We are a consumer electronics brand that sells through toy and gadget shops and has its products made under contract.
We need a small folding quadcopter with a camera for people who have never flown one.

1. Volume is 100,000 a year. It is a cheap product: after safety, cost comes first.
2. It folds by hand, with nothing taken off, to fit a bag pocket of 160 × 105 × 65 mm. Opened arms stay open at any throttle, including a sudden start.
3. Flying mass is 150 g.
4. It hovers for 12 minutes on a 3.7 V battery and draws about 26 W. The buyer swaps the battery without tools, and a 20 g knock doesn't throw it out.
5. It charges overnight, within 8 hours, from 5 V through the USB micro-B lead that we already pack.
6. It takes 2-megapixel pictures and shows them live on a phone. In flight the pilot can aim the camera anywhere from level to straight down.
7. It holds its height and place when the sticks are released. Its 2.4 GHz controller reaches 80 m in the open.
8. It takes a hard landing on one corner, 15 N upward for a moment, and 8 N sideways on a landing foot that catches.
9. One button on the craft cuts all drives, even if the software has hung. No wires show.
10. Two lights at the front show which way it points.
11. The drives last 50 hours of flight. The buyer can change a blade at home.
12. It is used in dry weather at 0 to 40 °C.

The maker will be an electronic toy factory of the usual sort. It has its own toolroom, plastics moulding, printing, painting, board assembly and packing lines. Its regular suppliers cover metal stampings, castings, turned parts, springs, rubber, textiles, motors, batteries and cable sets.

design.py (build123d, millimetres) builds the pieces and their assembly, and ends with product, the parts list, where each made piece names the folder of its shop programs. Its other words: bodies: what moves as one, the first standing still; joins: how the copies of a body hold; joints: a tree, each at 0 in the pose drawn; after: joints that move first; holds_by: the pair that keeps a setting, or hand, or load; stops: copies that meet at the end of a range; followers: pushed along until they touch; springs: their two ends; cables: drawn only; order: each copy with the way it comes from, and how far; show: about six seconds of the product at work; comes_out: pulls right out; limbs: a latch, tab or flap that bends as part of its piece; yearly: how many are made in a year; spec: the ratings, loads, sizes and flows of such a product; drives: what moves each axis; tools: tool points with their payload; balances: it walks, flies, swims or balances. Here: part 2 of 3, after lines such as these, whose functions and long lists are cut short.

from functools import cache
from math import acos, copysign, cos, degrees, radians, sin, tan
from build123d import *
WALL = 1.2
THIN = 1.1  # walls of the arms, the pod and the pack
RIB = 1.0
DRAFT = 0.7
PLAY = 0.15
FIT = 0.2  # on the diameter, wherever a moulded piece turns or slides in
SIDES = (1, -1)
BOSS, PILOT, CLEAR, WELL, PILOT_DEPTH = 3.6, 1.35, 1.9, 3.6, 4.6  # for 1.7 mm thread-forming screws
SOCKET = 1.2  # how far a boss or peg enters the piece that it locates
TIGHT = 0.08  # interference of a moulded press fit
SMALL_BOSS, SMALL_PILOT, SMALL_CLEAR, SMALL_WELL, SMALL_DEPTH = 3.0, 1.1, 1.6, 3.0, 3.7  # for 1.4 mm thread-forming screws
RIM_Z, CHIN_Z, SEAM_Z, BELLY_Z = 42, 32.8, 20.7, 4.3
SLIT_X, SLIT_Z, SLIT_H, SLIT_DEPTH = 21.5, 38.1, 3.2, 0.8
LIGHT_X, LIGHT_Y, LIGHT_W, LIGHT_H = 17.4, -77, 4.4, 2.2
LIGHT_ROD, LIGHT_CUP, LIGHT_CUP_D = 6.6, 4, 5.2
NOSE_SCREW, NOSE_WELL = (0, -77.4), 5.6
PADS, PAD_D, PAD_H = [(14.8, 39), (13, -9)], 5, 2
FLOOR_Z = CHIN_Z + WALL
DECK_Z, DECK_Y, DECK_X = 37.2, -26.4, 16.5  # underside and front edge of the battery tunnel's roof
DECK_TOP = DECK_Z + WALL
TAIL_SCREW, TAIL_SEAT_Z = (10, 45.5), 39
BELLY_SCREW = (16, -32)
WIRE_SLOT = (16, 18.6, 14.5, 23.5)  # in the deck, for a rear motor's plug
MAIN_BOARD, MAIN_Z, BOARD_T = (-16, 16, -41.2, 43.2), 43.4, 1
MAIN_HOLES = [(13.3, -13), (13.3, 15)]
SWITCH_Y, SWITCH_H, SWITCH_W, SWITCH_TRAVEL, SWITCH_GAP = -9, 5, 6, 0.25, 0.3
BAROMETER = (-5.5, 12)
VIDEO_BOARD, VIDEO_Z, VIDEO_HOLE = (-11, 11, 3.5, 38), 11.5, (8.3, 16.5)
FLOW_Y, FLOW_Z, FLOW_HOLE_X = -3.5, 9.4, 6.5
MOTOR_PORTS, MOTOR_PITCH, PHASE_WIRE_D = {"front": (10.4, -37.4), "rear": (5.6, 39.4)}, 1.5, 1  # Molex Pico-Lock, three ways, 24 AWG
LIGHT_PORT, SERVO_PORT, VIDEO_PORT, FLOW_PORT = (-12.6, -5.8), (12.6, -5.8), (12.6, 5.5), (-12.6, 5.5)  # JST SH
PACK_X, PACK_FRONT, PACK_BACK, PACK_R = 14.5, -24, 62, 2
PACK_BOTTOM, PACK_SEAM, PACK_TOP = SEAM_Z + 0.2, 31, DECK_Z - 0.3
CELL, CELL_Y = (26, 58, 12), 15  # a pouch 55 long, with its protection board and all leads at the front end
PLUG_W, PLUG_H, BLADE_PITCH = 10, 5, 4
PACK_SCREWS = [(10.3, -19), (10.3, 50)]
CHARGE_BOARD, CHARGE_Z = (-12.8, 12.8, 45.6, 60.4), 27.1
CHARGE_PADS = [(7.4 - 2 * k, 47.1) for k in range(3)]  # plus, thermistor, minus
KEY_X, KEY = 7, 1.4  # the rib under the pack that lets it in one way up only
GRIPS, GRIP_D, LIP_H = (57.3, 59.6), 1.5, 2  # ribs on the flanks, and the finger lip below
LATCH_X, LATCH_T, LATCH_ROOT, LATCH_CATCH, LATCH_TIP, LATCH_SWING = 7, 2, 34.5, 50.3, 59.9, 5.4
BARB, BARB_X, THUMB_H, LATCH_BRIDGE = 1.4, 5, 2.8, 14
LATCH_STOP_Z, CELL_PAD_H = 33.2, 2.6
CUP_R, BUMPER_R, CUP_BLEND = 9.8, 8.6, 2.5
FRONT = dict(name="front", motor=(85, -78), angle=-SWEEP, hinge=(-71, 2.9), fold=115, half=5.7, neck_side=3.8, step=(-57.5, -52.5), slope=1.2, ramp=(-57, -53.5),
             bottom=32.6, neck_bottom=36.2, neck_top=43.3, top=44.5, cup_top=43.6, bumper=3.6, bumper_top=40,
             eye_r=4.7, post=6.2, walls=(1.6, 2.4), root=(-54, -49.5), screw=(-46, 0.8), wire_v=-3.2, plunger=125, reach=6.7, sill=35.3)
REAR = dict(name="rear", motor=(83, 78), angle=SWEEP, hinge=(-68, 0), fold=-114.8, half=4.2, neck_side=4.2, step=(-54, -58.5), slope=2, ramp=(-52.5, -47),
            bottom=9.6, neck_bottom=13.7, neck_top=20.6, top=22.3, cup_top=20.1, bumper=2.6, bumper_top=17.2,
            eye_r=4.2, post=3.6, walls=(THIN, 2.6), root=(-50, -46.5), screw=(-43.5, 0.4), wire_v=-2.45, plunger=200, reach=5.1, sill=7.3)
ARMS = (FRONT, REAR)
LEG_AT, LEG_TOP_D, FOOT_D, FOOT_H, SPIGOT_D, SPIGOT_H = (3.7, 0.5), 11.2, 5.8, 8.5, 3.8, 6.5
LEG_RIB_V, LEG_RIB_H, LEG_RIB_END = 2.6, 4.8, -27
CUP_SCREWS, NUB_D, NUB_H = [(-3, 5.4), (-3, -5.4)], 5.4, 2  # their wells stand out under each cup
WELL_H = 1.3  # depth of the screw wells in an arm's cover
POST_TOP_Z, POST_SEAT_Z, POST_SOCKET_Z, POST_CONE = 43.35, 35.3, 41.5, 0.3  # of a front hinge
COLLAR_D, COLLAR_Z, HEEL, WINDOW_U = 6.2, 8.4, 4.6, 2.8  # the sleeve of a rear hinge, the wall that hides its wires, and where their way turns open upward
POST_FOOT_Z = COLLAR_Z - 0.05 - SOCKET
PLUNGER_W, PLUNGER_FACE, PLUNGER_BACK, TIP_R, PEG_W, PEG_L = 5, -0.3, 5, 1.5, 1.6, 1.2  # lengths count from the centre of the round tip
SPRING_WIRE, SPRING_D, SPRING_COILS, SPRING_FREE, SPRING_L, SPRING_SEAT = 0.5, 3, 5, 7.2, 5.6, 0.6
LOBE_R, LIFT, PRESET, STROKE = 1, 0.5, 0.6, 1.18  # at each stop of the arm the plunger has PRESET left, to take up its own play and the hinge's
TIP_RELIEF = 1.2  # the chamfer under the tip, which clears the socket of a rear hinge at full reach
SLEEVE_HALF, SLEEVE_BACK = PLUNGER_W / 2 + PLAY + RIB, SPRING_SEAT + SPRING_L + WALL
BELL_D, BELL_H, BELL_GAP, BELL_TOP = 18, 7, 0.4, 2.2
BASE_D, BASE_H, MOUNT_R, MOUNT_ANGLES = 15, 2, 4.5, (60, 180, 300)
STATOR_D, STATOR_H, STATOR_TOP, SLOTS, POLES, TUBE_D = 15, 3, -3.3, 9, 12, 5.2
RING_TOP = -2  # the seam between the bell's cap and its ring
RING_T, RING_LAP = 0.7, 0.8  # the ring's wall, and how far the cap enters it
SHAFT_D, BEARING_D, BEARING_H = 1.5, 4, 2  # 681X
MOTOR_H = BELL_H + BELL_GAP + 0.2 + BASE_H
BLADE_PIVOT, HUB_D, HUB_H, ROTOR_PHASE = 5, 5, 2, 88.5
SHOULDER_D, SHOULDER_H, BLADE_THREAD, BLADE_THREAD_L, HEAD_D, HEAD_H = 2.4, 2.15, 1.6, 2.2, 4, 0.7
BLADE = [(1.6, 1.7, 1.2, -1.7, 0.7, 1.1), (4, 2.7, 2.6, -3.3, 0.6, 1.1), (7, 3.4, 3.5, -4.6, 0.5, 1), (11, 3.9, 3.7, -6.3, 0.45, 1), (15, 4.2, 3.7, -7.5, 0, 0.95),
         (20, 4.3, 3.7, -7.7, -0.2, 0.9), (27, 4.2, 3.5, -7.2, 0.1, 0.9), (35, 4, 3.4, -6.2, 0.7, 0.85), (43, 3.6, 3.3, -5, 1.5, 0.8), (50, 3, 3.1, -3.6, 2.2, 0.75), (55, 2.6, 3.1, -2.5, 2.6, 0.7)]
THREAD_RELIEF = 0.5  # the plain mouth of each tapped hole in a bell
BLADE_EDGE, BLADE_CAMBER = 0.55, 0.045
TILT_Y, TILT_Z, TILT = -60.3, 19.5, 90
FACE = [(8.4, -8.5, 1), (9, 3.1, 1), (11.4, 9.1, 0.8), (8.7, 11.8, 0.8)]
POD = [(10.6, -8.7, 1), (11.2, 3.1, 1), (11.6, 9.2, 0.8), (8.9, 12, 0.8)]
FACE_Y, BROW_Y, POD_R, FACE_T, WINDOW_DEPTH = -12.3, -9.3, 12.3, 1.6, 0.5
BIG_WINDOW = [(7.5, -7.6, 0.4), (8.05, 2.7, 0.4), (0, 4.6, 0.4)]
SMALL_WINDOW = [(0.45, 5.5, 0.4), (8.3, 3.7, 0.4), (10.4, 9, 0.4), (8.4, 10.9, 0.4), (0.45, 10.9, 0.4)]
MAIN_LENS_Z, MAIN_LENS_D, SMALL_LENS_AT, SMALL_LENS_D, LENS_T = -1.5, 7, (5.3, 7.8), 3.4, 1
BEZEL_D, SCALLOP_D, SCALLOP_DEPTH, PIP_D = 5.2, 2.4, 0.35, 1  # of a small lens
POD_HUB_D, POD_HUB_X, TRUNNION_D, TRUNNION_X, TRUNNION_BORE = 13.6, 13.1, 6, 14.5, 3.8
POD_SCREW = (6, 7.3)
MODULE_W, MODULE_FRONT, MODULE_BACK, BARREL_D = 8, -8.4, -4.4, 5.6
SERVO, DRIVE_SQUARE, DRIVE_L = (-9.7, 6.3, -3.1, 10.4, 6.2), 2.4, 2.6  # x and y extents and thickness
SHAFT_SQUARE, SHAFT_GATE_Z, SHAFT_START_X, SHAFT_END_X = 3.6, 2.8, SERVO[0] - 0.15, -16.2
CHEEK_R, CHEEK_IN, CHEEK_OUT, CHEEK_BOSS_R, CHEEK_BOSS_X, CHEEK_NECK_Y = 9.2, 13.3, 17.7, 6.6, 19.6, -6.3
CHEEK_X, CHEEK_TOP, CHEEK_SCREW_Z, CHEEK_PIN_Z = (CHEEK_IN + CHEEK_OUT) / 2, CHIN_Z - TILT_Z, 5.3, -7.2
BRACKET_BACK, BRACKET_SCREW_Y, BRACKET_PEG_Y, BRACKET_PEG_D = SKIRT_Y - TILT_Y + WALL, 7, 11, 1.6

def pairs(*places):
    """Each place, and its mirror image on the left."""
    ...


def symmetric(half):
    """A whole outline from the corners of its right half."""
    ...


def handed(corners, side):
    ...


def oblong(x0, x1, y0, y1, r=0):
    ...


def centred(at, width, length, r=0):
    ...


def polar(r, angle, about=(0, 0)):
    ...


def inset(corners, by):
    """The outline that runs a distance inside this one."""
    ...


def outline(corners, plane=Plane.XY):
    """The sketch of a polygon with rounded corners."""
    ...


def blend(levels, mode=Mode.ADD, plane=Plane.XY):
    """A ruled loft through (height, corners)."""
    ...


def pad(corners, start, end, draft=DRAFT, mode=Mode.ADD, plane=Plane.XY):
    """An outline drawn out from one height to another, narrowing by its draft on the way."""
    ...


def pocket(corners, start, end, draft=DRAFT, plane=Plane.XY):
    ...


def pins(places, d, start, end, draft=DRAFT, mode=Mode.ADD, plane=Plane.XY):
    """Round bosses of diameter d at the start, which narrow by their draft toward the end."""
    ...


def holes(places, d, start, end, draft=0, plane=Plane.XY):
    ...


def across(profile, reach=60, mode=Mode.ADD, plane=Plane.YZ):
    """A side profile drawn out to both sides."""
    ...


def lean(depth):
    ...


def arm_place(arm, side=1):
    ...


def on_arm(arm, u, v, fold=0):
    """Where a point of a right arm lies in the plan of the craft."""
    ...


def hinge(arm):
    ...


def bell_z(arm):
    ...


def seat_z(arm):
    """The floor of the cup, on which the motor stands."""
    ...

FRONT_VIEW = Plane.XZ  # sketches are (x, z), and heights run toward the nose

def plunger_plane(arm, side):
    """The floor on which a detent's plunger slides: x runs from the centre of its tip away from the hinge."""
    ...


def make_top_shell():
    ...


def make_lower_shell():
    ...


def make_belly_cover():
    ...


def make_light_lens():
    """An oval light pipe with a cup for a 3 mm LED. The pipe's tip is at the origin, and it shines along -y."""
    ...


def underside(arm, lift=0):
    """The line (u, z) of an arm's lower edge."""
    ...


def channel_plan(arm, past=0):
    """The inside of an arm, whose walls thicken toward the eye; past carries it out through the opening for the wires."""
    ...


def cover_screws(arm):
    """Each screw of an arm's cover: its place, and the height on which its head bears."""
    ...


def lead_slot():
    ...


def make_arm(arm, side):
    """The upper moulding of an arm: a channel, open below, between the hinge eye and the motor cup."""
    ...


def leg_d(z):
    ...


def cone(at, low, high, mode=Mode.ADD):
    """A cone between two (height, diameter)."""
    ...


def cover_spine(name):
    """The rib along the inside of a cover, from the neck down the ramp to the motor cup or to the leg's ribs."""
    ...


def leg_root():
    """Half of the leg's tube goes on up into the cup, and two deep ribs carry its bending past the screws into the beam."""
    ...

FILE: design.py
def make_arm_cover(arm, side):
    """The strip that closes an arm from below; a front one carries the landing leg."""
    bottom = arm["bottom"]
    with BuildPart() as part:
        pad(inset(channel_plan(arm), PLAY), bottom, arm["neck_top"], 0)
        pad(inset(oblong(-14, 0, -arm["half"], arm["half"]), THIN + PLAY), bottom, arm["neck_top"], 0)
        pins([(0, 0)], 2 * (CUP_R - THIN - PLAY), bottom, arm["neck_top"], 0)
        across([*underside(arm), *underside(arm, THIN)[::-1]], mode=Mode.INTERSECT, plane=Plane.XZ)
        add(cover_spine(arm["name"]))
        if arm is FRONT:
            holes([arm["hinge"]], 2 * (arm["eye_r"] + PLAY), bottom, arm["neck_top"])
            add(leg_root())
            cone(LEG_AT, (FOOT_H, leg_d(FOOT_H)), (bottom, LEG_TOP_D))
            pins([LEG_AT], SPIGOT_D, FOOT_H, FOOT_H - SPIGOT_H, 0.5)
            pins([polar(SPIGOT_D / 2 - 0.25, a, LEG_AT) for a in range(0, 360, 90)], 1, FOOT_H, FOOT_H - SPIGOT_H + 1, 0.5)  # ribs that grip the foot
            cone(LEG_AT, (FOOT_H + WALL, leg_d(FOOT_H) - 2.4), (bottom + THIN, LEG_TOP_D - 2.6), Mode.SUBTRACT)
            holes([LEG_AT], LEG_TOP_D - 2.6, bottom + THIN, bottom + LEG_RIB_H, -DRAFT)
        pins(CUP_SCREWS, NUB_D, bottom, bottom - NUB_H, 5)
        for at, head in cover_screws(arm):
            pins([at], SMALL_WELL + 1.8, head - WELL_H + THIN, head + RIB)
            holes([at], SMALL_WELL, head, bottom - NUB_H, -0.55)
            holes([at], SMALL_CLEAR, head, head + RIB)
        if side < 0:
            mirror(about=Plane.XZ, mode=Mode.REPLACE)
    return part.part


def make_front_right_arm():
    return make_arm(FRONT, 1)


def make_front_left_arm():
    return make_arm(FRONT, -1)


def make_rear_right_arm():
    return make_arm(REAR, 1)


def make_rear_left_arm():
    return make_arm(REAR, -1)


def make_front_right_cover():
    return make_arm_cover(FRONT, 1)


def make_front_left_cover():
    return make_arm_cover(FRONT, -1)


def make_rear_right_cover():
    return make_arm_cover(REAR, 1)


def make_rear_left_cover():
    return make_arm_cover(REAR, -1)


def make_foot():
    """The soft tip of a front leg."""
    with BuildPart() as foot:
        cone((0, 0), (0, FOOT_D), (FOOT_H, leg_d(FOOT_H)))
        fillet(foot.edges().sort_by(Axis.Z)[0], 0.9)
        holes([(0, 0)], SPIGOT_D - 0.4, FOOT_H, FOOT_H - SPIGOT_H - 0.3, 0.5)
    return foot.part


# ================================================================ detent plunger; x runs away from the hinge, and z = 0 is its saddle's floor
PLUNGER_Z = PLUNGER_W / 2 + FIT / 2


def make_plunger():
    """A square slider with an upright round tip, a bore for its spring and a peg that ends its travel."""
    square, bottom, top = centred((0, PLUNGER_Z), PLUNGER_W, PLUNGER_W, 0.3), PLUNGER_Z - PLUNGER_W / 2, PLUNGER_Z + PLUNGER_W / 2
    with BuildPart() as plunger:
        pad(square, PLUNGER_BACK, PLUNGER_FACE, 0.5, plane=Plane.YZ)
        pins([(0, 0)], 2 * TIP_R, bottom + 0.05, top - 0.05, 0)
        across([(-TIP_R, top - 0.7), (PLUNGER_FACE - 0.2, top), (-TIP_R, top)], mode=Mode.SUBTRACT, plane=Plane.XZ)  # lead-in for the lobe
        across([(-TIP_R, bottom + TIP_RELIEF), (-TIP_R, bottom), (PLUNGER_FACE - 0.2, bottom)], mode=Mode.SUBTRACT, plane=Plane.XZ)
        pad(oblong(PLUNGER_BACK - PEG_L, PLUNGER_BACK, -PEG_W / 2, PEG_W / 2), top - 0.2, top + RIB, 0)
        holes([(0, PLUNGER_Z)], SPRING_D + 0.3, PLUNGER_BACK, SPRING_SEAT, 0.55, Plane.YZ)
    return plunger.part


def make_plunger_sleeve():
    """Open below and toward the hinge. The slot in its roof keeps the plunger and its spring together until they are fitted."""
    half, back, roof = SLEEVE_HALF - RIB, SLEEVE_BACK - WALL, PLUNGER_W + FIT
    with BuildPart() as sleeve:
        pad(oblong(PLUNGER_FACE, SLEEVE_BACK, -SLEEVE_HALF, SLEEVE_HALF), 0, roof + RIB, 0.5)
        pocket(oblong(PLUNGER_FACE - 1, back + 0.03, -half, half), 0, roof, 0.5)
        pocket(oblong(PLUNGER_BACK - PEG_L - PRESET, back - 0.02, -(PEG_W + FIT) / 2, (PEG_W + FIT) / 2), roof, roof + RIB, 0)
    return sleeve.part


def make_plunger_spring():
    """The room that the fitted coil takes."""
    with BuildPart() as spring:
        pins([(0, 0)], SPRING_D, 0, SPRING_L, 0)
        holes([(0, 0)], SPRING_D - 2 * SPRING_WIRE, 0, SPRING_L)
    return spring.part


# ================================================================ blades
def blade_faces(reach, lead_v, lead_z, trail_v, trail_z, thick, hand):
    """The points of an aerofoil's upper and lower face, from the leading edge back."""
    chord = lead_v - trail_v
    rise = lambda t, fullness, way: 4 * t * (1 - t) * BLADE_CAMBER * chord + way * (BLADE_EDGE + (thick - BLADE_EDGE) * fullness) / 2
    return [[Vector(reach, hand * (lead_v - t * chord), lead_z + t * (trail_z - lead_z) + rise(t, fullness, way)) for t, fullness in AEROFOIL] for way in SIDES]


AEROFOIL = ((0, 0), (0.12, 0.7), (0.35, 1), (0.7, 0.65), (1, 0))  # (share of the chord, share of the thickness)


def aerofoil(station, hand):
    upper, lower = blade_faces(*station, hand)
    spline = lambda points: Edge.make_spline(points, parameters=[t for t, _ in AEROFOIL])
    return Face(Wire([spline(upper), Edge.make_line(upper[-1], lower[-1]), spline(lower), Edge.make_line(lower[0], upper[0])]))


def make_blade(hand):
    """One blade along +x from its pivot. Hand 1 lifts when it turns anticlockwise, seen from above."""
    with BuildPart() as blade:
        loft([aerofoil(station, hand) for station in BLADE])
        pins([(0, 0)], HUB_D, 0.02, HUB_H, 0)
        holes([(0, 0)], HEAD_D + 0.4, HUB_H, HUB_H + 2)
        holes([(0, 0)], SHOULDER_D + FIT, 0, HUB_H)
    return blade.part


def make_anticlockwise_blade():
    return make_blade(1)


def make_clockwise_blade():
    return make_blade(-1)


def cross_recess():
    arm, width = 1.25, 0.28
    return [(a * c - b * s, a * s + b * c) for c, s in ((1, 0), (0, 1), (-1, 0), (0, -1)) for a, b in ((arm, -width), (arm, width), (width, width))]


RECESS_DEPTH = 0.55


def make_blade_screw():
    """M1.6 shoulder screw. Its shoulder stands on z = 0, and leaves the blade 0.17 of end play."""
    with BuildPart() as screw:
        with BuildSketch(Plane.XZ):
            add(outline(blade_screw_profile(BLADE_THREAD)))
        revolve(axis=Axis.Z)
        pocket(cross_recess(), SHOULDER_H + HEAD_H, SHOULDER_H + HEAD_H - RECESS_DEPTH, 0)
    return screw.part


def blade_screw_profile(shank):
    top = SHOULDER_H + HEAD_H
    return [(0, -BLADE_THREAD_L), (shank / 2 - 0.15, -BLADE_THREAD_L), (shank / 2, 0.15 - BLADE_THREAD_L), (shank / 2, 0), (SHOULDER_D / 2, 0), (SHOULDER_D / 2, SHOULDER_H),
            (HEAD_D / 2, SHOULDER_H), (HEAD_D / 2, top - 0.2), (HEAD_D / 2 - 0.2, top), (0, top)]


# ================================================================ the bought 1503 outrunner; z = 0 is the top of its bell
BEARING_Z = (-MOTOR_H, -4.9)


def bell_seam():
    with Locations((0, 0, RING_TOP)):
        Torus(BELL_D / 2, 0.1, mode=Mode.SUBTRACT)


def make_motor_ring():
    """The steel skirt of the bell, which carries the flux behind the magnets."""
    with BuildPart() as ring:
        pins([(0, 0)], BELL_D, -BELL_H, RING_TOP, 0)
        holes([(0, 0)], BELL_D - 2 * RING_T, -BELL_H, RING_TOP)
        bell_seam()
    return ring.part


def make_motor_bell():
    """The spoked cap, whose spigot stands in the ring."""
    with BuildPart() as bell:
        pins([(0, 0)], BELL_D, RING_TOP, 0, 0)
        fillet(bell.edges().sort_by(Axis.Z)[-1], 0.4)
        bell_seam()
        pins([(0, 0)], BELL_D - 2 * RING_T, RING_TOP - RING_LAP, RING_TOP, 0)
        holes([(0, 0)], BELL_D - 2.2, RING_TOP - RING_LAP, -BELL_TOP)
        with BuildSketch(Plane.XY.offset(-BELL_TOP)) as windows:
            Circle(BELL_D / 2 - 1.2)
            Rectangle(BELL_D, 2.8, mode=Mode.SUBTRACT)
            Rectangle(1.6, BELL_D, mode=Mode.SUBTRACT)
            fillet(windows.vertices(), 0.9)
        extrude(amount=BELL_TOP, mode=Mode.SUBTRACT)
        pins(pairs((BLADE_PIVOT, 0)), 3.6, -BELL_TOP, 0, 0)
        pins([(0, 0)], 2.4, BEARING_Z[1] + BEARING_H + 0.02, -BELL_TOP, 0)
        holes(pairs((BLADE_PIVOT, 0)), BLADE_THREAD, -BELL_TOP, 0)
        holes(pairs((BLADE_PIVOT, 0)), BLADE_THREAD + 0.1, -THREAD_RELIEF, 0)
        holes([(0, 0)], 2.6, 0, -0.3, 30)
        holes([(0, 0)], SHAFT_D, -BELL_H, 0)
    return bell.part


def make_motor_magnets():
    """Twelve magnets in their bed of resin."""
    with BuildPart() as ring:
        with BuildSketch(Plane.XY.offset(STATOR_TOP + 0.3)):
            Circle(BELL_D / 2 - RING_T)
            Circle(STATOR_D / 2 + 0.2, mode=Mode.SUBTRACT)
            with PolarLocations(STATOR_D / 2 + 0.2, POLES):
                Rectangle(1, 0.7, mode=Mode.SUBTRACT)
        extrude(amount=-STATOR_H - 0.6)
    return ring.part


def make_motor_shaft():
    """With its clip."""
    with BuildPart() as shaft:
        pins([(0, 0)], SHAFT_D, -MOTOR_H - 0.8, -0.05, 0)
        pins([(0, 0)], 2.6, -MOTOR_H - 0.35, -MOTOR_H - 0.03, 0)
    return shaft.part


def make_motor_base():
    """Mounting flange and bearing tube."""
    with BuildPart() as base:
        pins([(0, 0)], BASE_D, -MOTOR_H, BASE_H - MOTOR_H, 0)
        pins([(0, 0)], TUBE_D, -MOTOR_H, BEARING_Z[1] + BEARING_H, 0)
        holes([(0, 0)], BEARING_D - 0.8, -MOTOR_H, 0)
        for z in BEARING_Z:
            holes([(0, 0)], BEARING_D, z, z + BEARING_H)
        holes([polar(MOUNT_R, a) for a in MOUNT_ANGLES], 1.6, -MOTOR_H, BASE_H - MOTOR_H)
        pocket(lead_slot(), -MOTOR_H, BASE_H - MOTOR_H, 0)
    return base.part


@cache
def make_motor_stator():
    """The laminated stack with nine teeth."""
    with BuildPart() as stator:
        with BuildSketch(Plane.XY.offset(STATOR_TOP)):
            Circle(STATOR_D / 2)
            Circle(STATOR_D / 2 - 0.7, mode=Mode.SUBTRACT)
            with PolarLocations(STATOR_D / 2, SLOTS, 180 / SLOTS):
                Rectangle(2, 1.1, mode=Mode.SUBTRACT)
            with PolarLocations(5.1, SLOTS):
                Rectangle(4, 1.1)
            Circle(TUBE_D / 2 + 0.9)
            Circle(TUBE_D / 2, mode=Mode.SUBTRACT)
        extrude(amount=-STATOR_H)
    return stator.part


def make_motor_winding():
    """Nine coils and the ring of wire that links them."""
    middle = STATOR_TOP - STATOR_H / 2
    with BuildPart() as winding:
        for k in range(SLOTS):
            plane = Plane.YZ.rotated((0, 0, 360 * k / SLOTS))
            blend([(3.6, centred((0, middle), 2.2, STATOR_H + 1.3, 0.6)), (6.5, centred((0, middle), 3.6, STATOR_H + 1.7, 1))], plane=plane)
        with Locations((0, 0, STATOR_TOP - STATOR_H - 0.45)):
            Torus(4.2, 0.25)
        add(make_motor_stator(), mode=Mode.SUBTRACT)
    return winding.part


def make_motor_bearing():
    with BuildPart() as bearing:
        pins([(0, 0)], BEARING_D, 0, BEARING_H, 0)
        holes([(0, 0)], SHAFT_D + 0.02, 0, BEARING_H)
    return bearing.part


# ================================================================ camera pod, drawn about its tilt axis
def plan_wedge(half, way, reach=20):
    """A plan that narrows from the split toward the nose (way -1) or the tail (way 1), to give flat flanks their draft."""
    return [(-half, 0), (half, 0), (half - lean(reach), way * reach), (lean(reach) - half, way * reach)]


@cache
def pod_form(way, wall=0):
    """The front (way -1) or the back (way 1) of the pod, or the room in it."""
    body = inset(symmetric(POD), wall)
    with BuildPart() as form:
        if way < 0:
            face = (-FACE_Y - FACE_T * wall / THIN, inset(symmetric(FACE), wall))
            blend([(0, body), (-BROW_Y - 0.4 * wall, inset(body, lean(BROW_Y))), face], plane=FRONT_VIEW)
        else:
            pad(body, 0, -POD_R - 1, plane=FRONT_VIEW)
            pins([(0, 0)], 2 * (POD_R - wall), -20, 20, 0, Mode.INTERSECT, Plane.YZ)
    return form.part


@cache
def pod_hubs(way):
    with BuildPart() as hubs:
        pins([(0, 0)], POD_HUB_D, -POD_HUB_X, POD_HUB_X, 0, plane=Plane.YZ)
        pad(plan_wedge(POD_HUB_X, way), -20, 20, 0, Mode.INTERSECT)
        pins([(0, 0)], TRUNNION_D, 0, TRUNNION_X, 0, plane=Plane.YZ)
        split(bisect_by=FRONT_VIEW, keep=Keep.TOP if way < 0 else Keep.BOTTOM)
    return hubs.part


def pod_half(way):
    """Walls and hubs. The right trunnion is hollow for the leads; the left hub turns on the tilt shaft."""
    add(pod_form(way))
    add(pod_hubs(way))
    add(pod_form(way, THIN), mode=Mode.SUBTRACT)
    holes([(0, 0)], TRUNNION_BORE, 0, TRUNNION_X, plane=Plane.YZ)
    holes([(0, 0)], TRUNNION_D + FIT, 0, -TRUNNION_X, plane=Plane.YZ)


def make_pod_front():
    face, inner = -FACE_Y, -FACE_Y - FACE_T
    with BuildPart() as pod:
        pod_half(-1)
        # three sunk windows, each with a ring round its lens
        for window in (symmetric(BIG_WINDOW), SMALL_WINDOW, handed(SMALL_WINDOW, -1)):
            pocket(window, face, face - WINDOW_DEPTH, 5, FRONT_VIEW)
        pins([(0, MAIN_LENS_Z)], MAIN_LENS_D + 1.6, face - WINDOW_DEPTH, face - 0.15, 20, plane=FRONT_VIEW)
        with BuildSketch(FRONT_VIEW.offset(face - WINDOW_DEPTH)):
            with Locations(pairs(SMALL_LENS_AT)):
                Circle(BEZEL_D / 2)
                with PolarLocations((BEZEL_D + SCALLOP_D) / 2 - SCALLOP_DEPTH, 4, 45):
                    Circle(SCALLOP_D / 2, mode=Mode.SUBTRACT)
        extrude(amount=WINDOW_DEPTH - 0.1)
        # nest of the camera module and bosses
        near, floor = MODULE_W / 2 + 0.15, POD[0][1] + THIN / 2
        nest = [(near + THIN, floor), (near + THIN, MAIN_LENS_Z + near + THIN)]
        pad(inset(symmetric(nest), -0.12), -MODULE_FRONT, inner + 0.3, -DRAFT, plane=FRONT_VIEW)
        for rib in (symmetric([(0, MAIN_LENS_Z + near), (near, MAIN_LENS_Z + near), (near, floor), *nest]), oblong(-THIN / 2, THIN / 2, floor, MAIN_LENS_Z - near)):
            pad(rib, -SERVO[2] + 0.1, -MODULE_FRONT, -DRAFT, plane=FRONT_VIEW)
        pocket(oblong(3, 6, -3, 1), -MODULE_BACK + 1, 0, -DRAFT, FRONT_VIEW)
        pins(pairs(POD_SCREW), SMALL_BOSS, -0.6, inner + 0.3, -DRAFT, plane=FRONT_VIEW)
        holes(pairs(POD_SCREW), SMALL_PILOT, -0.6, SMALL_DEPTH - 0.6, plane=FRONT_VIEW)
        holes([(0, MAIN_LENS_Z)], BARREL_D + 0.2, -MODULE_FRONT, face, plane=FRONT_VIEW)
        holes([(0, MAIN_LENS_Z)], MAIN_LENS_D + FIT, face - LENS_T + 0.1, face, plane=FRONT_VIEW)
        holes(pairs(SMALL_LENS_AT), SMALL_LENS_D + FIT, face - LENS_T + 0.3, face, plane=FRONT_VIEW)
    return pod.part


@cache
def pod_fittings():
    """Screw wells, three ribs that pinch the servo and the prop behind the camera module."""
    half, prop = (SERVO[4] - TIGHT) / 2 - 0.03, oblong(-1.7, 1.7, -5.3, -3.9)
    with BuildPart() as fittings:
        pins(pairs(POD_SCREW), SMALL_WELL + 2.1, 0, -POD_R, -0.55, plane=FRONT_VIEW)
        pad(oblong(-WALL / 2, WALL / 2, half, 13), -POD_R, 0, 0.5, plane=FRONT_VIEW)
        for x in (-7, 4):
            pad(oblong(x - 0.7, x + 0.7, -10, -half), -POD_R, 0, 0.5, plane=FRONT_VIEW)
        pad(oblong(SERVO[1] + 0.1, SERVO[1] + 0.1 + WALL, -3, 3), -POD_R, -4, 0.5, plane=FRONT_VIEW)
        pad(prop, -POD_R, 0, 0.5, plane=FRONT_VIEW)
        add(pod_form(1, THIN / 2), mode=Mode.INTERSECT)
        pad(inset(prop, 0.11), 0, -MODULE_BACK - 0.05, 0.5, plane=FRONT_VIEW)
    return fittings.part


POD_SEAT_Y = 0.6 + RIB


def make_pod_back():
    with BuildPart() as pod:
        pod_half(1)
        add(pod_fittings())
        holes(pairs(POD_SCREW), SMALL_BOSS + FIT, 0, -0.6, plane=FRONT_VIEW)
        holes(pairs(POD_SCREW), SMALL_WELL, -POD_SEAT_Y, -POD_R, -0.55, FRONT_VIEW)
        holes(pairs(POD_SCREW), SMALL_CLEAR, 0, -POD_SEAT_Y, plane=FRONT_VIEW)
    return pod.part


def make_main_lens():
    """A plane window."""
    with BuildPart() as lens:
        pins([(0, 0)], MAIN_LENS_D, 0, LENS_T, 3)
    return lens.part


def make_small_lens():
    """A clear disc with a pip in its middle."""
    with BuildPart() as lens:
        pins([(0, 0)], SMALL_LENS_D, 0, LENS_T, 3)
        pins([(0, 0)], PIP_D, LENS_T, LENS_T + 0.15, 30)
    return lens.part


def on_edge(square, r=0):
    """A square that stands on a corner."""
    return [(*polar(square / 2 / cos(radians(45)), angle), r) for angle in range(0, 360, 90)]

def make_tilt_shaft():
    """The pod's left pivot. It is pressed on the servo's square output, and the left cheek's screw clamps its square end between two vees."""
    socket = centred((0, 0), DRIVE_SQUARE - TIGHT, DRIVE_SQUARE - TIGHT)
    with BuildPart() as shaft:
        pins([(0, 0)], TRUNNION_D, SHAFT_START_X, -CHEEK_IN + 0.1, 0.5, plane=Plane.YZ)
        pocket(oblong(-2, 2, SHAFT_GATE_Z, TRUNNION_D), SHAFT_START_X, -CHEEK_IN, 0, Plane.YZ)  # flat for the gate
        pad(on_edge(SHAFT_SQUARE, 0.4), -CHEEK_IN + 0.1, SHAFT_END_X, 0, plane=Plane.YZ)
        pocket(socket, SHAFT_START_X, SERVO[0] - DRIVE_L - 0.1, 0, Plane.YZ)
        pocket(inset(socket, -0.3), SHAFT_START_X, SHAFT_START_X - 0.4, 45, Plane.YZ)
    return shaft.part


def make_camera_module():
    with BuildPart() as module:
        pad(centred((0, MAIN_LENS_Z), MODULE_W, MODULE_W), -MODULE_BACK, -MODULE_FRONT, 0, plane=FRONT_VIEW)
        pins([(0, MAIN_LENS_Z)], BARREL_D, -MODULE_FRONT, -FACE_Y - LENS_T - 0.1, 0, plane=FRONT_VIEW)
        holes([(0, MAIN_LENS_Z)], 3.4, -FACE_Y - LENS_T - 0.1, -FACE_Y - LENS_T - 0.7, 50, FRONT_VIEW)
    return module.part


def make_servo_case():
    with BuildPart() as case:
        pad(oblong(*SERVO[2:4], -SERVO[4] / 2, SERVO[4] / 2, 0.6), *SERVO[:2], 0, plane=Plane.YZ)
        holes([(0, 0)], 3.44, SERVO[0], SERVO[0] + 3, plane=Plane.YZ)
    return case.part


def make_servo_output():
    with BuildPart() as output:
        pins([(0, 0)], 3.4, SERVO[0] - 0.1, SERVO[0] + 2.98, 0, plane=Plane.YZ)
        pad(centred((0, 0), DRIVE_SQUARE, DRIVE_SQUARE), SERVO[0], SERVO[0] - DRIVE_L, 0, plane=Plane.YZ)
    return output.part


# ================================================================ camera bracket and cheek caps, drawn about the tilt axis
def cheek_bosses(way):
    """The round steps on the outside of both cheeks."""
    with BuildPart() as bosses:
        pins([(0, 0)], 2 * CHEEK_BOSS_R, -CHEEK_BOSS_X, CHEEK_BOSS_X, 0, plane=Plane.YZ)
        chamfer(bosses.edges().filter_by(GeomType.CIRCLE), 0.6)
        pad(plan_wedge(CHEEK_BOSS_X, way), -20, 20, 0, Mode.INTERSECT)
    return bosses.part


def cheek_seat(side, way):
    """Half of the trunnion's bearing (right) or of the vee that grips the tilt shaft (left), and the hollow behind it."""
    wall = THIN if side > 0 else 2
    if side > 0:
        holes([(0, 0)], TRUNNION_D + FIT, CHEEK_IN - 1, CHEEK_IN + THIN, plane=Plane.YZ)
        holes([(0, 0)], TRUNNION_D + 1.2, CHEEK_IN + THIN, CHEEK_BOSS_X - 1.3, 1, Plane.YZ)
    else:
        pocket(on_edge(SHAFT_SQUARE - TIGHT), 1 - CHEEK_IN, SHAFT_END_X - 0.1, 0, Plane.YZ)
    for reach, low, depth in ((CHEEK_OUT - THIN, -5.4, 5.8), (CHEEK_BOSS_X - 1.4, -3.2, 4.2)):
        pocket(handed(oblong(CHEEK_IN + wall, reach, low, 2.7, 0.5), side), 0, -way * depth, plane=FRONT_VIEW)


def cable_way():
    """The way through the right cheek. It is open inward and downward, so that leads are laid in with their plugs on."""
    inner, outer = CHEEK_IN + THIN, CHEEK_OUT - THIN
    return [(inner, 1.4, 0.4), (outer, 1.4, 0.8), (outer, 4, 0.8), (CHEEK_IN - 2, 4, 0.8), (CHEEK_IN - 2, 0), (CHEEK_IN - 0.3, 0), (CHEEK_IN - 0.3, 2.5), (inner, 2.5)]


def make_camera_bracket():
    """The rear halves of both cheeks, bridged by the plate that closes the front of the belly."""
    sill = SEAM_Z - TILT_Z + 0.05
    with BuildPart() as bracket:
        pins([(0, 0)], 2 * CHEEK_R, -CHEEK_OUT, CHEEK_OUT, 0, plane=Plane.YZ)
        across([(0, 0), polar(CHEEK_R, -50), (BRACKET_BACK - WALL, sill - 1), (BRACKET_BACK - WALL - 0.05, sill), (BRACKET_BACK, sill), (BRACKET_BACK, CHEEK_TOP), (0, CHEEK_TOP)], CHEEK_OUT)
        pad(plan_wedge(CHEEK_OUT, 1), -20, 20, 0, Mode.INTERSECT)
        add(cheek_bosses(1))
        pocket(oblong(-CHEEK_IN, CHEEK_IN, -20, 20), 0, WALL - BRACKET_BACK, 0.55, FRONT_VIEW)
        for side in SIDES:
            cheek_seat(side, 1)
            pocket(handed(oblong(CHEEK_IN + THIN, CHEEK_OUT - THIN - 0.1, 5, CHEEK_TOP - THIN, 0.6), side), -BRACKET_BACK, -BRACKET_SCREW_Y - 2, plane=FRONT_VIEW)
            pocket(handed(oblong(CHEEK_IN + THIN, CHEEK_OUT - THIN, 7.2, CHEEK_TOP - THIN, 0.6), side), 0, 2 - BRACKET_SCREW_Y, plane=FRONT_VIEW)
        pocket(cable_way(), 0, -BRACKET_BACK, 0.55, FRONT_VIEW)
        holes(pairs((CHEEK_X, CHEEK_SCREW_Z)), SMALL_PILOT, 0, -SMALL_DEPTH, plane=FRONT_VIEW)
        holes(pairs((CHEEK_X, CHEEK_PIN_Z)), 1.4 + FIT, 0, -1.8, plane=FRONT_VIEW)
        holes(pairs((CHEEK_X, BRACKET_SCREW_Y)), PILOT, CHEEK_TOP, CHEEK_TOP - PILOT_DEPTH)
        pins(pairs((CHEEK_X, BRACKET_PEG_Y)), BRACKET_PEG_D, CHEEK_TOP, CHEEK_TOP + SOCKET, 6)
    return bracket.part


def make_cheek_cap(side):
    with BuildPart() as cap:
        pins([(0, 0)], 2 * CHEEK_R, -CHEEK_OUT, CHEEK_OUT, 0, plane=Plane.YZ)
        across([(0, 0), (0, CHEEK_TOP - 0.1), (CHEEK_NECK_Y, CHEEK_TOP - 0.2), (CHEEK_NECK_Y, 0)], CHEEK_OUT)
        pad(plan_wedge(CHEEK_OUT, -1), -20, 20, 0, Mode.INTERSECT)
        add(cheek_bosses(-1))
        pad(handed([(CHEEK_IN, 0), (25, 0), (25, -20), (CHEEK_IN + lean(20), -20)], side), -20, 20, 0, Mode.INTERSECT)
        cheek_seat(side, -1)
        pocket(handed(oblong(CHEEK_IN + THIN, CHEEK_OUT - THIN, 7.8, CHEEK_TOP - 1.3, 0.6), side), 0, -CHEEK_NECK_Y - THIN, plane=FRONT_VIEW)
        holes([(side * CHEEK_X, CHEEK_SCREW_Z)], SMALL_WELL - 0.1, RIB, CHEEK_R, -0.55, FRONT_VIEW)
        holes([(side * CHEEK_X, CHEEK_SCREW_Z)], SMALL_CLEAR, 0, RIB, plane=FRONT_VIEW)
        pins([(side * CHEEK_X, CHEEK_PIN_Z)], 1.4, 0, -1.5, 3, plane=FRONT_VIEW)
    return cap.part


def make_right_cheek_cap():
    return make_cheek_cap(1)


def make_left_cheek_cap():
    return make_cheek_cap(-1)


# ================================================================ battery pack
def pack_plan(wall=0):
    return inset(oblong(-PACK_X, PACK_X, PACK_FRONT, PACK_BACK, PACK_R), wall)


def pack_notches():
    """The openings in the tray's rim for the power socket and for a USB 2.0 micro-B plug."""
    return [(oblong(-PLUG_W / 2 - 0.1, PLUG_W / 2 + 0.1, PACK_FRONT - 1, PACK_FRONT + 1.6), PACK_SEAM - PLUG_H - 0.15),
            (oblong(-4.3, 4.3, PACK_BACK - 1.6, PACK_BACK + 1), CHARGE_Z + BOARD_T - 0.3)]


def grips():
    return pairs(*[(PACK_X, y) for y in GRIPS])


PACK_SEAT_Z = CHARGE_Z - RIB
CELL_FRONT, CELL_BACK, CELL_Z = CELL_Y - CELL[1] / 2, CELL_Y + CELL[1] / 2, PACK_BOTTOM + THIN


def make_battery_tray():
    with BuildPart() as tray:
        pad(pack_plan(), PACK_SEAM, PACK_BOTTOM)
        chamfer(tray.edges().group_by(Axis.Z)[0], 0.5)
        pocket(pack_plan(THIN), PACK_SEAM, CELL_Z)
        for corners, z in pack_notches():
            pocket(corners, z, PACK_SEAM, -DRAFT)
        for y in (CELL_FRONT - 0.2 - RIB, CELL_BACK + 0.2):  # ribs at the ends of the cell
            pad(oblong(-PACK_X + 0.6, PACK_X - 0.6, y, y + RIB), CELL_Z, CELL_Z + 2.8)
        for side in SIDES:  # buttresses from the socket's flange back to the cell's rib, and ribs under the charge board's plug end
            pad(handed(oblong(PLUG_W / 2 + 0.1, PLUG_W / 2 + 1.4, PACK_FRONT + THIN + 1.2, CELL_FRONT - 0.9), side), CELL_Z, PACK_SEAM, 0.5)
            pad(handed(oblong(5.5, 5.5 + THIN, CHARGE_BOARD[3] - 4, PACK_BACK - 0.6), side), CELL_Z, CHARGE_Z)
        # the key, the finger lip and the grips
        pad(oblong(KEY_X - KEY / 2, KEY_X + KEY / 2, PACK_FRONT + 0.8, PACK_BACK - 1.2, 0.6), PACK_BOTTOM, PACK_BOTTOM - KEY, 5)
        pad(oblong(PACK_R - PACK_X, PACK_X - PACK_R, PACK_BACK - 0.8 - WALL, PACK_BACK - 0.8, 0.5), PACK_BOTTOM, PACK_BOTTOM - LIP_H, 3)
        pins(grips(), GRIP_D, PACK_SEAM, CELL_Z)
        pins(pairs(*PACK_SCREWS), SMALL_WELL + 1.9, CHARGE_Z, CELL_Z, -DRAFT)
        holes(pairs(*PACK_SCREWS), SMALL_WELL, PACK_SEAT_Z, PACK_BOTTOM, -DRAFT)
        holes(pairs(*PACK_SCREWS), SMALL_CLEAR, PACK_SEAT_Z, CHARGE_Z)
    return tray.part


def make_battery_lid():
    roof = PACK_TOP - THIN
    with BuildPart() as lid:
        pad(pack_plan(), PACK_SEAM, PACK_TOP)
        chamfer(lid.edges().group_by(Axis.Z)[-1], 0.5)
        pocket(pack_plan(THIN), PACK_SEAM, roof)
        for at, z in zip(PACK_SCREWS, (CHARGE_Z, CHARGE_Z + BOARD_T)):
            pins(pairs(at), SMALL_BOSS, z, roof, -DRAFT)
            holes(pairs(at), SMALL_PILOT, z, z + SMALL_DEPTH + 1)
        # pegs that locate it in the tray's corners, and the grips
        corners = pairs((PACK_X - PACK_R, PACK_FRONT + PACK_R), (PACK_X - PACK_R, PACK_BACK - PACK_R))
        pins(corners, 2 * (PACK_R - THIN) + 0.4, PACK_SEAM, roof, -DRAFT)
        pins(corners, 2 * (PACK_R - THIN) - 0.1, PACK_SEAM, PACK_SEAM - SOCKET, 6)
        pins(grips(), GRIP_D, PACK_SEAM, roof)
        # thumb latch: a tongue that springs from a bridge between the side walls, with a barb whose ramp faces the way in, and a ribbed pad
        pad(oblong(THIN / 2 - PACK_X, PACK_X - THIN / 2, LATCH_ROOT - LATCH_BRIDGE, LATCH_ROOT), PACK_TOP - LATCH_T, roof, 0)
        pocket(oblong(-LATCH_X - 1, LATCH_X + 1, LATCH_ROOT, LATCH_TIP + 0.9), roof, PACK_TOP, 0)
        pad(oblong(-LATCH_X, LATCH_X, LATCH_ROOT, LATCH_TIP), PACK_TOP - LATCH_T, PACK_TOP, 0)
        across([(LATCH_CATCH - 3.8, PACK_TOP), (LATCH_CATCH, PACK_TOP), (LATCH_CATCH, PACK_TOP + BARB), (LATCH_CATCH - 0.6, PACK_TOP + BARB)], BARB_X)
        for k in range(3):
            pad(oblong(-LATCH_X, LATCH_X, LATCH_TIP - 2.3 * k - WALL, LATCH_TIP - 2.3 * k), PACK_TOP, PACK_TOP + THUMB_H, 2)
        pins([(0, LATCH_TIP - 2)], 2, PACK_TOP - LATCH_T, LATCH_STOP_Z)  # lands on the USB socket before the tongue is overbent
    return lid.part


def make_cell():
    with BuildPart() as cell:
        pad(centred((0, CELL_Z + CELL[2] / 2), CELL[0], CELL[2], 2), -CELL_BACK, -CELL_FRONT, 0, plane=FRONT_VIEW)
    return cell.part


def make_cell_pad():
    """At its free thickness. The lid squeezes it by a third, and the cell has room to swell."""
    with BuildPart() as foam:
        pad(centred((0, 0), 20, 26), 0, CELL_PAD_H, 0)
    return foam.part


def contact_blades(mode):
    for side in SIDES:
        pad(centred((side * BLADE_PITCH / 2, PACK_SEAM - PLUG_H / 2), 0.6, 3), -PACK_FRONT + 0.2, -PACK_FRONT - 4.5, 0, mode, FRONT_VIEW)


def make_battery_socket():
    with BuildPart() as socket:
        pad(oblong(-PLUG_W / 2, PLUG_W / 2, PACK_FRONT, PACK_FRONT + 6), PACK_SEAM - PLUG_H, PACK_SEAM, 0)
        pad(oblong(-PLUG_W / 2 - 1.2, PLUG_W / 2 + 1.2, PACK_FRONT + THIN + 0.12, PACK_FRONT + THIN + 1.12), PACK_SEAM - PLUG_H, PACK_SEAM, 0)
        contact_blades(Mode.SUBTRACT)
    return socket.part


def make_battery_plug():
    with BuildPart() as plug:
        pad(oblong(-PLUG_W / 2, PLUG_W / 2, DECK_Y - 2.5, PACK_FRONT - 0.05), PACK_SEAM - PLUG_H, PACK_SEAM, 0)
        for y0, y1 in ((DECK_Y - 1.1, DECK_Y - 0.1), (DECK_Y + WALL + 0.1, PACK_FRONT - 0.05)):
            pad(oblong(-PLUG_W / 2 - 1.2, PLUG_W / 2 + 1.2, y0, y1), PACK_SEAM - PLUG_H, PACK_SEAM, 0)
        contact_blades(Mode.ADD)
    return plug.part


# ================================================================ boards and small bought parts
BOARD_R = 1.5


def make_board(size, screws, hole):
    with BuildPart() as board:
        pad(oblong(*size, BOARD_R), 0, BOARD_T, 0)
        holes(screws, hole, 0, BOARD_T)
    return board.part


def make_main_board():
    return make_board(MAIN_BOARD, pairs(*MAIN_HOLES), CLEAR)


def make_video_board():
    return make_board(VIDEO_BOARD, pairs(VIDEO_HOLE), CLEAR)


def make_charge_board():
    return make_board(CHARGE_BOARD, pairs(PACK_SCREWS[1]), SMALL_CLEAR)


def make_power_switch():
    with BuildPart() as switch:
        pad(centred((0, 0), SWITCH_W, SWITCH_W, 0.3), 0, SWITCH_H - 1.5, 0)
        holes([(0, 0)], 3.56, SWITCH_H - 3, SWITCH_H)
    return switch.part


def make_switch_stem():
    with BuildPart() as stem:
        pins([(0, 0)], 3.5, SWITCH_H - 2.75, SWITCH_H, 0)
    return stem.part


def make_barometer_foam():
    with BuildPart() as foam:
        pad(centred((0, 0), 6, 6), 0, 3.5, 0)
        pocket(centred((0, 0), 3, 3), 0, 1.2, 0)
    return foam.part


def make_flow_module():
    """Its board lies on z = 0 and its lens looks down."""
    with BuildPart() as module:
        pad(centred((0, 0), 2 * FLOW_HOLE_X + 4.5, 10, 1), 0, 0.8, 0)
        pad(centred((0, 0), 6.5, 6.5), 0, -2.8, 0)
        pins([(0, 0)], 4.6, -2.8, -4.7, 0)
        pad(centred((0, 0), 5, 4), 0.8, 1.8, 0)
        holes(pairs((FLOW_HOLE_X, 0)), SMALL_CLEAR, 0, 0.8)
    return module.part


def make_led():
    """3 mm T-1 lamp, flange on z = 0."""
    with BuildPart() as led:
        pins([(0, 0)], 3.8, 0, 1, 0)
        pins([(0, 0)], 3, 1, 3.66, 0)
        with Locations((0, 0, 3.66)):
            Sphere(1.5)
        pins(pairs((1.25, 0)), 0.5, -4, 0, 0)
    return led.part


def make_belly_pad():
    with BuildPart() as foot:
        cone((0, 0), (-PAD_H, PAD_D - 0.8), (0, PAD_D))
    return foot.part


def make_screw(d, length, head_d, head_h, point):
    """A cross-recessed pan head screw that bears on z = 0."""
    tip = (0.15, point) if point else (0.6, 0.2)
    with BuildPart() as screw:
        with BuildSketch(Plane.XZ):
            Polygon((0, -length), (tip[0], -length), (d / 2, tip[1] - length), (d / 2, 0), (head_d / 2, 0), (head_d / 2, 0.55 * head_h), (0.34 * head_d, head_h), (0, head_h), align=None)
        revolve(axis=Axis.Z)
        pocket([(0.22 * head_d * x, 0.22 * head_d * y) for x, y in cross_recess()], head_h, 0.5 * head_h, 0)
    return screw.part


# ================================================================ assembly
def rotor_hand(arm, side):
    """1 is anticlockwise from above."""
    # each rear rotor takes the hand of the front one diagonally opposite, not of the one on its own side, so that yaw can be steered
    return -side if arm is FRONT else side


def motor_place(arm, side):
    return arm_place(arm, side) * Pos(0, 0, bell_z(arm))


def bell_place(arm, side):
    return motor_place(arm, side) * Rot(0, 0, side * (ROTOR_PHASE if arm is FRONT else 180 - ROTOR_PHASE))


def plunger_place(arm, side):
    return plunger_plane(arm, side).location


def spring_place(arm, side, along=0):
    return plunger_place(arm, side) * Pos(SPRING_SEAT + along, 0, PLUNGER_Z) * Rot(0, 90, 0)


def blade_place(arm, side, k):
    return bell_place(arm, side) * Rot(0, 0, 180 * k) * Pos(BLADE_PIVOT, 0, 0)


CORNERS = [(arm, side) for arm in ARMS for side in SIDES]
BLADES = [(arm, side, k) for arm, side in CORNERS for k in (0, 1)]
CAMERA = Pos(0, TILT_Y, TILT_Z)
FROM_BELOW, FROM_NOSE, FROM_TAIL = Rot(180, 0, 0), Rot(90, 0, 0), Rot(-90, 0, 0)

if __name__ == "__main__":
    shell_screw, small_screw, long_screw = make_screw(1.7, 5, 3.2, 1.41, 1.36), make_screw(1.4, 4, 2.7, 1.16, 1.12), make_screw(1.4, 5, 2.7, 1.16, 1.12)
    hinge_screw, motor_screw, blade_screw = make_screw(1.7, 10, 3.2, 1.41, 1.36), make_screw(1.6, 3, 3.2, 1.3, 0), make_blade_screw()
    base, stator, winding, bearing = make_motor_base(), make_motor_stator(), make_motor_winding(), make_motor_bearing()
    bell, ring, magnets, shaft = make_motor_bell(), make_motor_ring(), make_motor_magnets(), make_motor_shaft()
    anticlockwise, clockwise = make_anticlockwise_blade(), make_clockwise_blade()
    foot, belly_pad, small_lens, light_lens, led = make_foot(), make_belly_pad(), make_small_lens(), make_light_lens(), make_led()
    sleeve, plunger, spring = make_plunger_sleeve(), make_plunger(), make_plunger_spring()
    assembly = Compound(children=[
        Location() * make_lower_shell(),  # Lower shell-1
        Location() * make_top_shell(),  # Top shell-1
        Location() * make_belly_cover(),  # Belly cover-1
        *[Pos(*at, PAD_H) * belly_pad for at in pairs(*PADS)],  # Belly pad
        *[Pos(side * LIGHT_X, LIGHT_Y, SLIT_Z) * light_lens for side in SIDES],  # Light lens
        *[Pos(side * LIGHT_X, LIGHT_Y + LIGHT_ROD + 6.2, SLIT_Z) * FROM_NOSE * led for side in SIDES],  # LED
        Pos(*NOSE_SCREW, RIM_Z - WALL) * FROM_BELOW * shell_screw,  # Shell screw-1
        *[Pos(*at, TAIL_SEAT_Z) * FROM_BELOW * shell_screw for at in pairs(TAIL_SCREW)],  # Shell screw
        *[Pos(*at, POST_SEAT_Z) * FROM_BELOW * hinge_screw for at in pairs(hinge(FRONT))],  # Hinge screw
        *[Pos(*at, SEAM_Z - SOCKET - WALL) * FROM_BELOW * shell_screw for at in pairs(BELLY_SCREW)],  # Belly screw
        *[Pos(*at, POST_FOOT_Z - WALL) * FROM_BELOW * shell_screw for at in pairs(hinge(REAR))],  # Belly screw
        Pos(0, 0, MAIN_Z) * make_main_board(),  # Main board-1
        Pos(0, SWITCH_Y, MAIN_Z + BOARD_T) * make_power_switch(),  # Power switch-1
        Pos(0, SWITCH_Y, MAIN_Z + BOARD_T) * make_switch_stem(),  # Switch stem-1
        Pos(*BAROMETER, MAIN_Z + BOARD_T) * make_barometer_foam(),  # Barometer foam-1
        Pos(0, 0, VIDEO_Z) * make_video_board(),  # Video board-1
        *[Pos(*at, MAIN_Z + BOARD_T) * shell_screw for at in pairs(*MAIN_HOLES)],  # Board screw
        *[Pos(*at, VIDEO_Z + BOARD_T) * shell_screw for at in pairs(VIDEO_HOLE)],  # Board screw
        Pos(0, FLOW_Y, FLOW_Z) * make_flow_module(),  # Flow module-1
        *[Pos(*at, FLOW_Z + 0.8) * small_screw for at in pairs((FLOW_HOLE_X, FLOW_Y))],  # Flow screw
        Location() * make_battery_plug(),  # Battery plug-1
        Location() * make_battery_tray(),  # Battery tray-1
        Location() * make_battery_lid(),  # Battery lid-1
        Location() * make_cell(),  # Cell-1
        Pos(0, CELL_Y - 9, CELL_Z + CELL[2]) * make_cell_pad(),  # Cell pad-1
        Location() * make_battery_socket(),  # Battery socket-1
        Pos(0, 0, CHARGE_Z) * make_charge_board(),  # Charge board-1
        *[Pos(*at, PACK_SEAT_Z) * FROM_BELOW * long_screw for at in pairs(*PACK_SCREWS)],  # Pack screw
        CAMERA * make_camera_bracket(),  # Camera bracket-1
        CAMERA * make_right_cheek_cap(),  # Right cheek cap-1
        CAMERA * make_left_cheek_cap(),  # Left cheek cap-1
        *[CAMERA * Pos(side * CHEEK_X, -RIB, CHEEK_SCREW_Z) * FROM_NOSE * small_screw for side in SIDES],  # Cheek screw
        *[Pos(side * CHEEK_X, TILT_Y + BRACKET_SCREW_Y, FLOOR_Z) * shell_screw for side in SIDES],  # Bracket screw
        CAMERA * make_tilt_shaft(),  # Tilt shaft-1
        CAMERA * make_servo_output(),  # Servo output-1
        CAMERA * make_servo_case(),  # Servo case-1
        CAMERA * make_camera_module(),  # Camera module-1
        CAMERA * make_pod_front(),  # Pod front-1
        CAMERA * make_pod_back(),  # Pod back-1
        CAMERA * Pos(0, FACE_Y + LENS_T - 0.1, MAIN_LENS_Z) * FROM_NOSE * make_main_lens(),  # Main lens-1
        *[CAMERA * Pos(x, FACE_Y + LENS_T - 0.3, z) * FROM_NOSE * small_lens for x, z in pairs(SMALL_LENS_AT)],  # Small lens
        *[CAMERA * Pos(x, POD_SEAT_Y, z) * FROM_TAIL * small_screw for x, z in pairs(POD_SCREW)],  # Pod screw
        *[plunger_place(*corner) * sleeve for corner in CORNERS],  # Plunger sleeve
        *[plunger_place(*corner) * plunger for corner in CORNERS],  # Plunger
        *[spring_place(*corner) * spring for corner in CORNERS],  # Plunger spring
        arm_place(FRONT, 1) * make_front_right_arm(),  # Front right arm-1
        arm_place(FRONT, -1) * make_front_left_arm(),  # Front left arm-1
        arm_place(REAR, 1) * make_rear_right_arm(),  # Rear right arm-1
        arm_place(REAR, -1) * make_rear_left_arm(),  # Rear left arm-1
        arm_place(FRONT, 1) * make_front_right_cover(),  # Front right cover-1
        arm_place(FRONT, -1) * make_front_left_cover(),  # Front left cover-1
        arm_place(REAR, 1) * make_rear_right_cover(),  # Rear right cover-1
        arm_place(REAR, -1) * make_rear_left_cover(),  # Rear left cover-1
        *[arm_place(FRONT, side) * Pos(LEG_AT[0], side * LEG_AT[1]) * foot for side in SIDES],  # Foot
        *[arm_place(arm, side) * Pos(u, side * v, z) * FROM_BELOW * small_screw for arm, side in CORNERS for (u, v), z in cover_screws(arm)],  # Cover screw
        *[arm_place(arm, side) * Pos(*polar(MOUNT_R, a), seat_z(arm) - THIN) * FROM_BELOW * motor_screw for arm, side in CORNERS for a in MOUNT_ANGLES],  # Motor screw
        *[motor_place(*corner) * base for corner in CORNERS],  # Motor base
        *[motor_place(*corner) * stator for corner in CORNERS],  # Motor stator
        *[motor_place(*corner) * winding for corner in CORNERS],  # Motor winding
        *[motor_place(*corner) * Pos(0, 0, z) * bearing for corner in CORNERS for z in BEARING_Z],  # Motor bearing
        *[bell_place(*corner) * bell for corner in CORNERS],  # Motor bell
        *[bell_place(*corner) * ring for corner in CORNERS],  # Motor ring
        *[bell_place(*corner) * magnets for corner in CORNERS],  # Motor magnets
        *[bell_place(*corner) * shaft for corner in CORNERS],  # Motor shaft
        *[blade_place(*at) * blade_screw for at in BLADES],  # Blade screw
        *[blade_place(*at) * anticlockwise for at in BLADES if rotor_hand(*at[:2]) > 0],  # Anticlockwise blade
        *[blade_place(*at) * clockwise for at in BLADES if rotor_hand(*at[:2]) < 0],  # Clockwise blade
    ])


# ================================================================ product
def corner_name(arm, side):
    return f"{arm['name']} {'right' if side > 0 else 'left'}"


def copies(piece, count, start=0):
    return [f"{piece}-{start + k + 1}" for k in range(count)]


def arm_copy(arm, side, kind="arm"):
    return f"{corner_name(arm, side).capitalize()} {kind}-1"


def blade_copy(arm, side, k):
    alike = [at for at in BLADES if rotor_hand(*at[:2]) == rotor_hand(arm, side)]
    return f"{'Anticlockwise' if rotor_hand(arm, side) > 0 else 'Clockwise'} blade-{alike.index((arm, side, k)) + 1}"


def motor_fixed(n):
    return [f"Motor {part}-{n + 1}" for part in ("base", "stator", "winding")] + copies("Motor bearing", 2, 2 * n)


def motor_moving(n):
    return [f"Motor {part}-{n + 1}" for part in ("bell", "ring", "magnets", "shaft")]


def point(place):
    return [round(v, 3) for v in place.position]


def moulded(name, material="ABS", finish="#3c3c3e plastic"):
    return {name: {"folder": name.lower().replace(" ", "_"), "material": material, "finish": finish}}


def bought(what, material, finish, grams, **more):
    return {"bought": what, "material": material, "finish": finish, "grams": grams, **more}


def tapped(x, y, z0, z1):
    return {"male": False, "d": 1.6, "pitch": 0.35, "from": [x, y, z0], "to": [x, y, z1]}


def put(names, way=None, travel=20):
    """One step for each copy."""
    return [{"put": [name], **({"from": list(way), "travel": travel} if way else {})} for name in ([names] if isinstance(names, str) else names)]


def group(name, steps):
    return [{"group": name, "steps": steps}]


def lead(d, colour, way):
    """A cable through (body, point), which heads at each point from the one before to the one after."""
    spots = [Vector(*at) for _, at in way]
    headings = [(spots[min(k + 1, len(spots) - 1)] - spots[max(k - 1, 0)]).normalized() for k in range(len(spots))]
    return {"d": d, "finish": f"{colour} plastic", "through": [[body, [round(v, 2) for v in at], [round(v, 3) for v in to]] for (body, _), at, to in zip(way, spots, headings)]}


def fixed(*spots, body="body", side=1):
    return [(body, (side * x, y, z)) for x, y, z in spots]


def phase_wire(arm, side, k):
    """From the motor, down the arm, round the hinge, through a loop with the slack for folding, and up into its plug on the main board."""
    u, v, seat, level = arm["hinge"][0], arm["wire_v"], seat_z(arm), arm["neck_top"] - THIN - 2.6 + 1.02 * k
    abreast, low, deck, socket = 1.1 * (k - 1), arm["bottom"] + 3.9, DECK_TOP + 0.8, MAIN_Z + BOARD_T + 1
    inside = [(-7.2, abreast, seat + 1), (-7.2, abreast, seat - 1.2), (-10.5, abreast, low), (-22, abreast, low + 0.3), (-31, 0.8 * abreast - 0.3, level - 2), (-39, v + 0.45, level - 0.7), (-50, v, level), (u + 5, v, level)]
    x = MOTOR_PORTS[arm["name"]][0] + MOTOR_PITCH * (k - 1)
    if arm is FRONT:
        edge = MAIN_BOARD[2]
        inside += [(u - 1, v + 0.2, level), (u - 4.5, -1.4, level), (u - 5.3, 1.2, level)]
        loop = [(16.3, -38.2, level), (13.4, -40.5, level - 0.3), (x + 0.4, edge - 5, deck + 0.4 * k), (x, edge - 8.5, socket - 3), (x, edge - 5, socket)]
    else:
        edge, slot = MAIN_BOARD[3], (WIRE_SLOT[2] + WIRE_SLOT[3]) / 2 - 1.6 * (k - 1)
        inside += [(u, v, level), (u - HEEL, v + 0.05, level), (u - HEEL - 1.8, v - 0.8, level)]
        loop = [(16.4, 37.5, level), (15, 31, level - 3.5), (15, slot + 2, level - 3.5), (16.4, slot - 2, 20.5), (17.3, slot - 1, 28), (17.3, slot, DECK_Z), (x + 9, slot + 5, deck + 1.2),
                (x, edge - 8, deck), (x - 1.2, edge + 1, deck), (x - 0.8, edge + 4.6, socket - 3), (x, edge + 1.8, socket)]
    way = fixed(*[(*on_arm(arm, a, b), z) for a, b, z in inside], body=f"{corner_name(arm, side)} arm", side=side)
    return lead(PHASE_WIRE_D, ("black", "red", "yellow")[:: -rotor_hand(arm, side)][k], way + fixed(*loop, (x, edge, socket), side=side))


def charge_wire(k):
    """From the protection board along the top of the cell's edge, and down into the charge board."""
    (x, y), edge, top = CHARGE_PADS[k], 12.2 - 0.8 * k, CELL_Z + CELL[2] + 0.4
    way = [(edge - 4.6, CELL_FRONT, top - 3.6), (edge - 4.4, CELL_FRONT - 1.6, top - 1.8), (edge - 3.4, CELL_FRONT, top + 0.1), (edge, CELL_FRONT + 6, top), (edge, CELL_Y, top), (edge, CELL_BACK - 5, top),
           (edge - 0.8, CELL_BACK + 0.6, top - 0.2), (x + 1, y - 0.6, top - 3.4), (x, y, CHARGE_Z + BOARD_T)]
    return lead(0.7, ("red", "white", "black")[k], fixed(*way, body="battery"))


def through_cheek(dz, aside=0):
    """The way out of the pod: through the right trunnion and cheek into the belly."""
    at = lambda x, y, z: (x - aside, TILT_Y + y + aside, TILT_Z + z)
    return fixed(at(11, 0, dz), body="camera") + fixed(at(14.2, 0.2, dz), at(15.6, 3, 2.1 + dz), at(CHEEK_X, 7, 2.65 + dz), at(CHEEK_X, BRACKET_BACK, 2.65 + dz))


def into_port(port, dy=0):
    side = copysign(1, port[0])
    return fixed((18.6, port[1] + dy - 1.5, MAIN_Z + 1.8), (15.8, port[1] + dy, MAIN_Z + 2.5), side=side)


def servo_wire(k):
    aside, dz = 0.33 * k, 0.85 - 0.55 * abs(k)
    way = fixed((SERVO[1], TILT_Y + 0.6 + aside, TILT_Z + dz), body="camera") + through_cheek(dz, aside)
    way += fixed(*[(x - aside, y, z + dz) for x, y, z in ((13, -41.5, 24.5), (8, -39, 32.5), (7, -33, 38.8), (10, -24, 40), (17.8, -17, 40.3))])
    return lead(0.6, ("red", "orange", "brown")[k], way + into_port(SERVO_PORT, k))


def lamp_wire(side, k):
    x, y = LIGHT_X + 1.25 * k, LIGHT_Y + LIGHT_ROD + 10.2
    n = 1.5 * side + 0.5 * k
    return lead(0.6, "red" if k > 0 else "black", fixed((x, y, SLIT_Z), (x - 1, y + 4, SLIT_Z), side=side)
                + fixed((5 * side + k, -48, 38), (-6 + 0.6 * n, -36, 39), (-9 + 0.6 * n, -25, 40.5), (-17.8 + 0.4 * n, -18, 40.8)) + into_port(LIGHT_PORT, 0.75 * n))


def detent_pair(arm, side):
    return [f"Plunger-{CORNERS.index((arm, side)) + 1}", arm_copy(arm, side)]
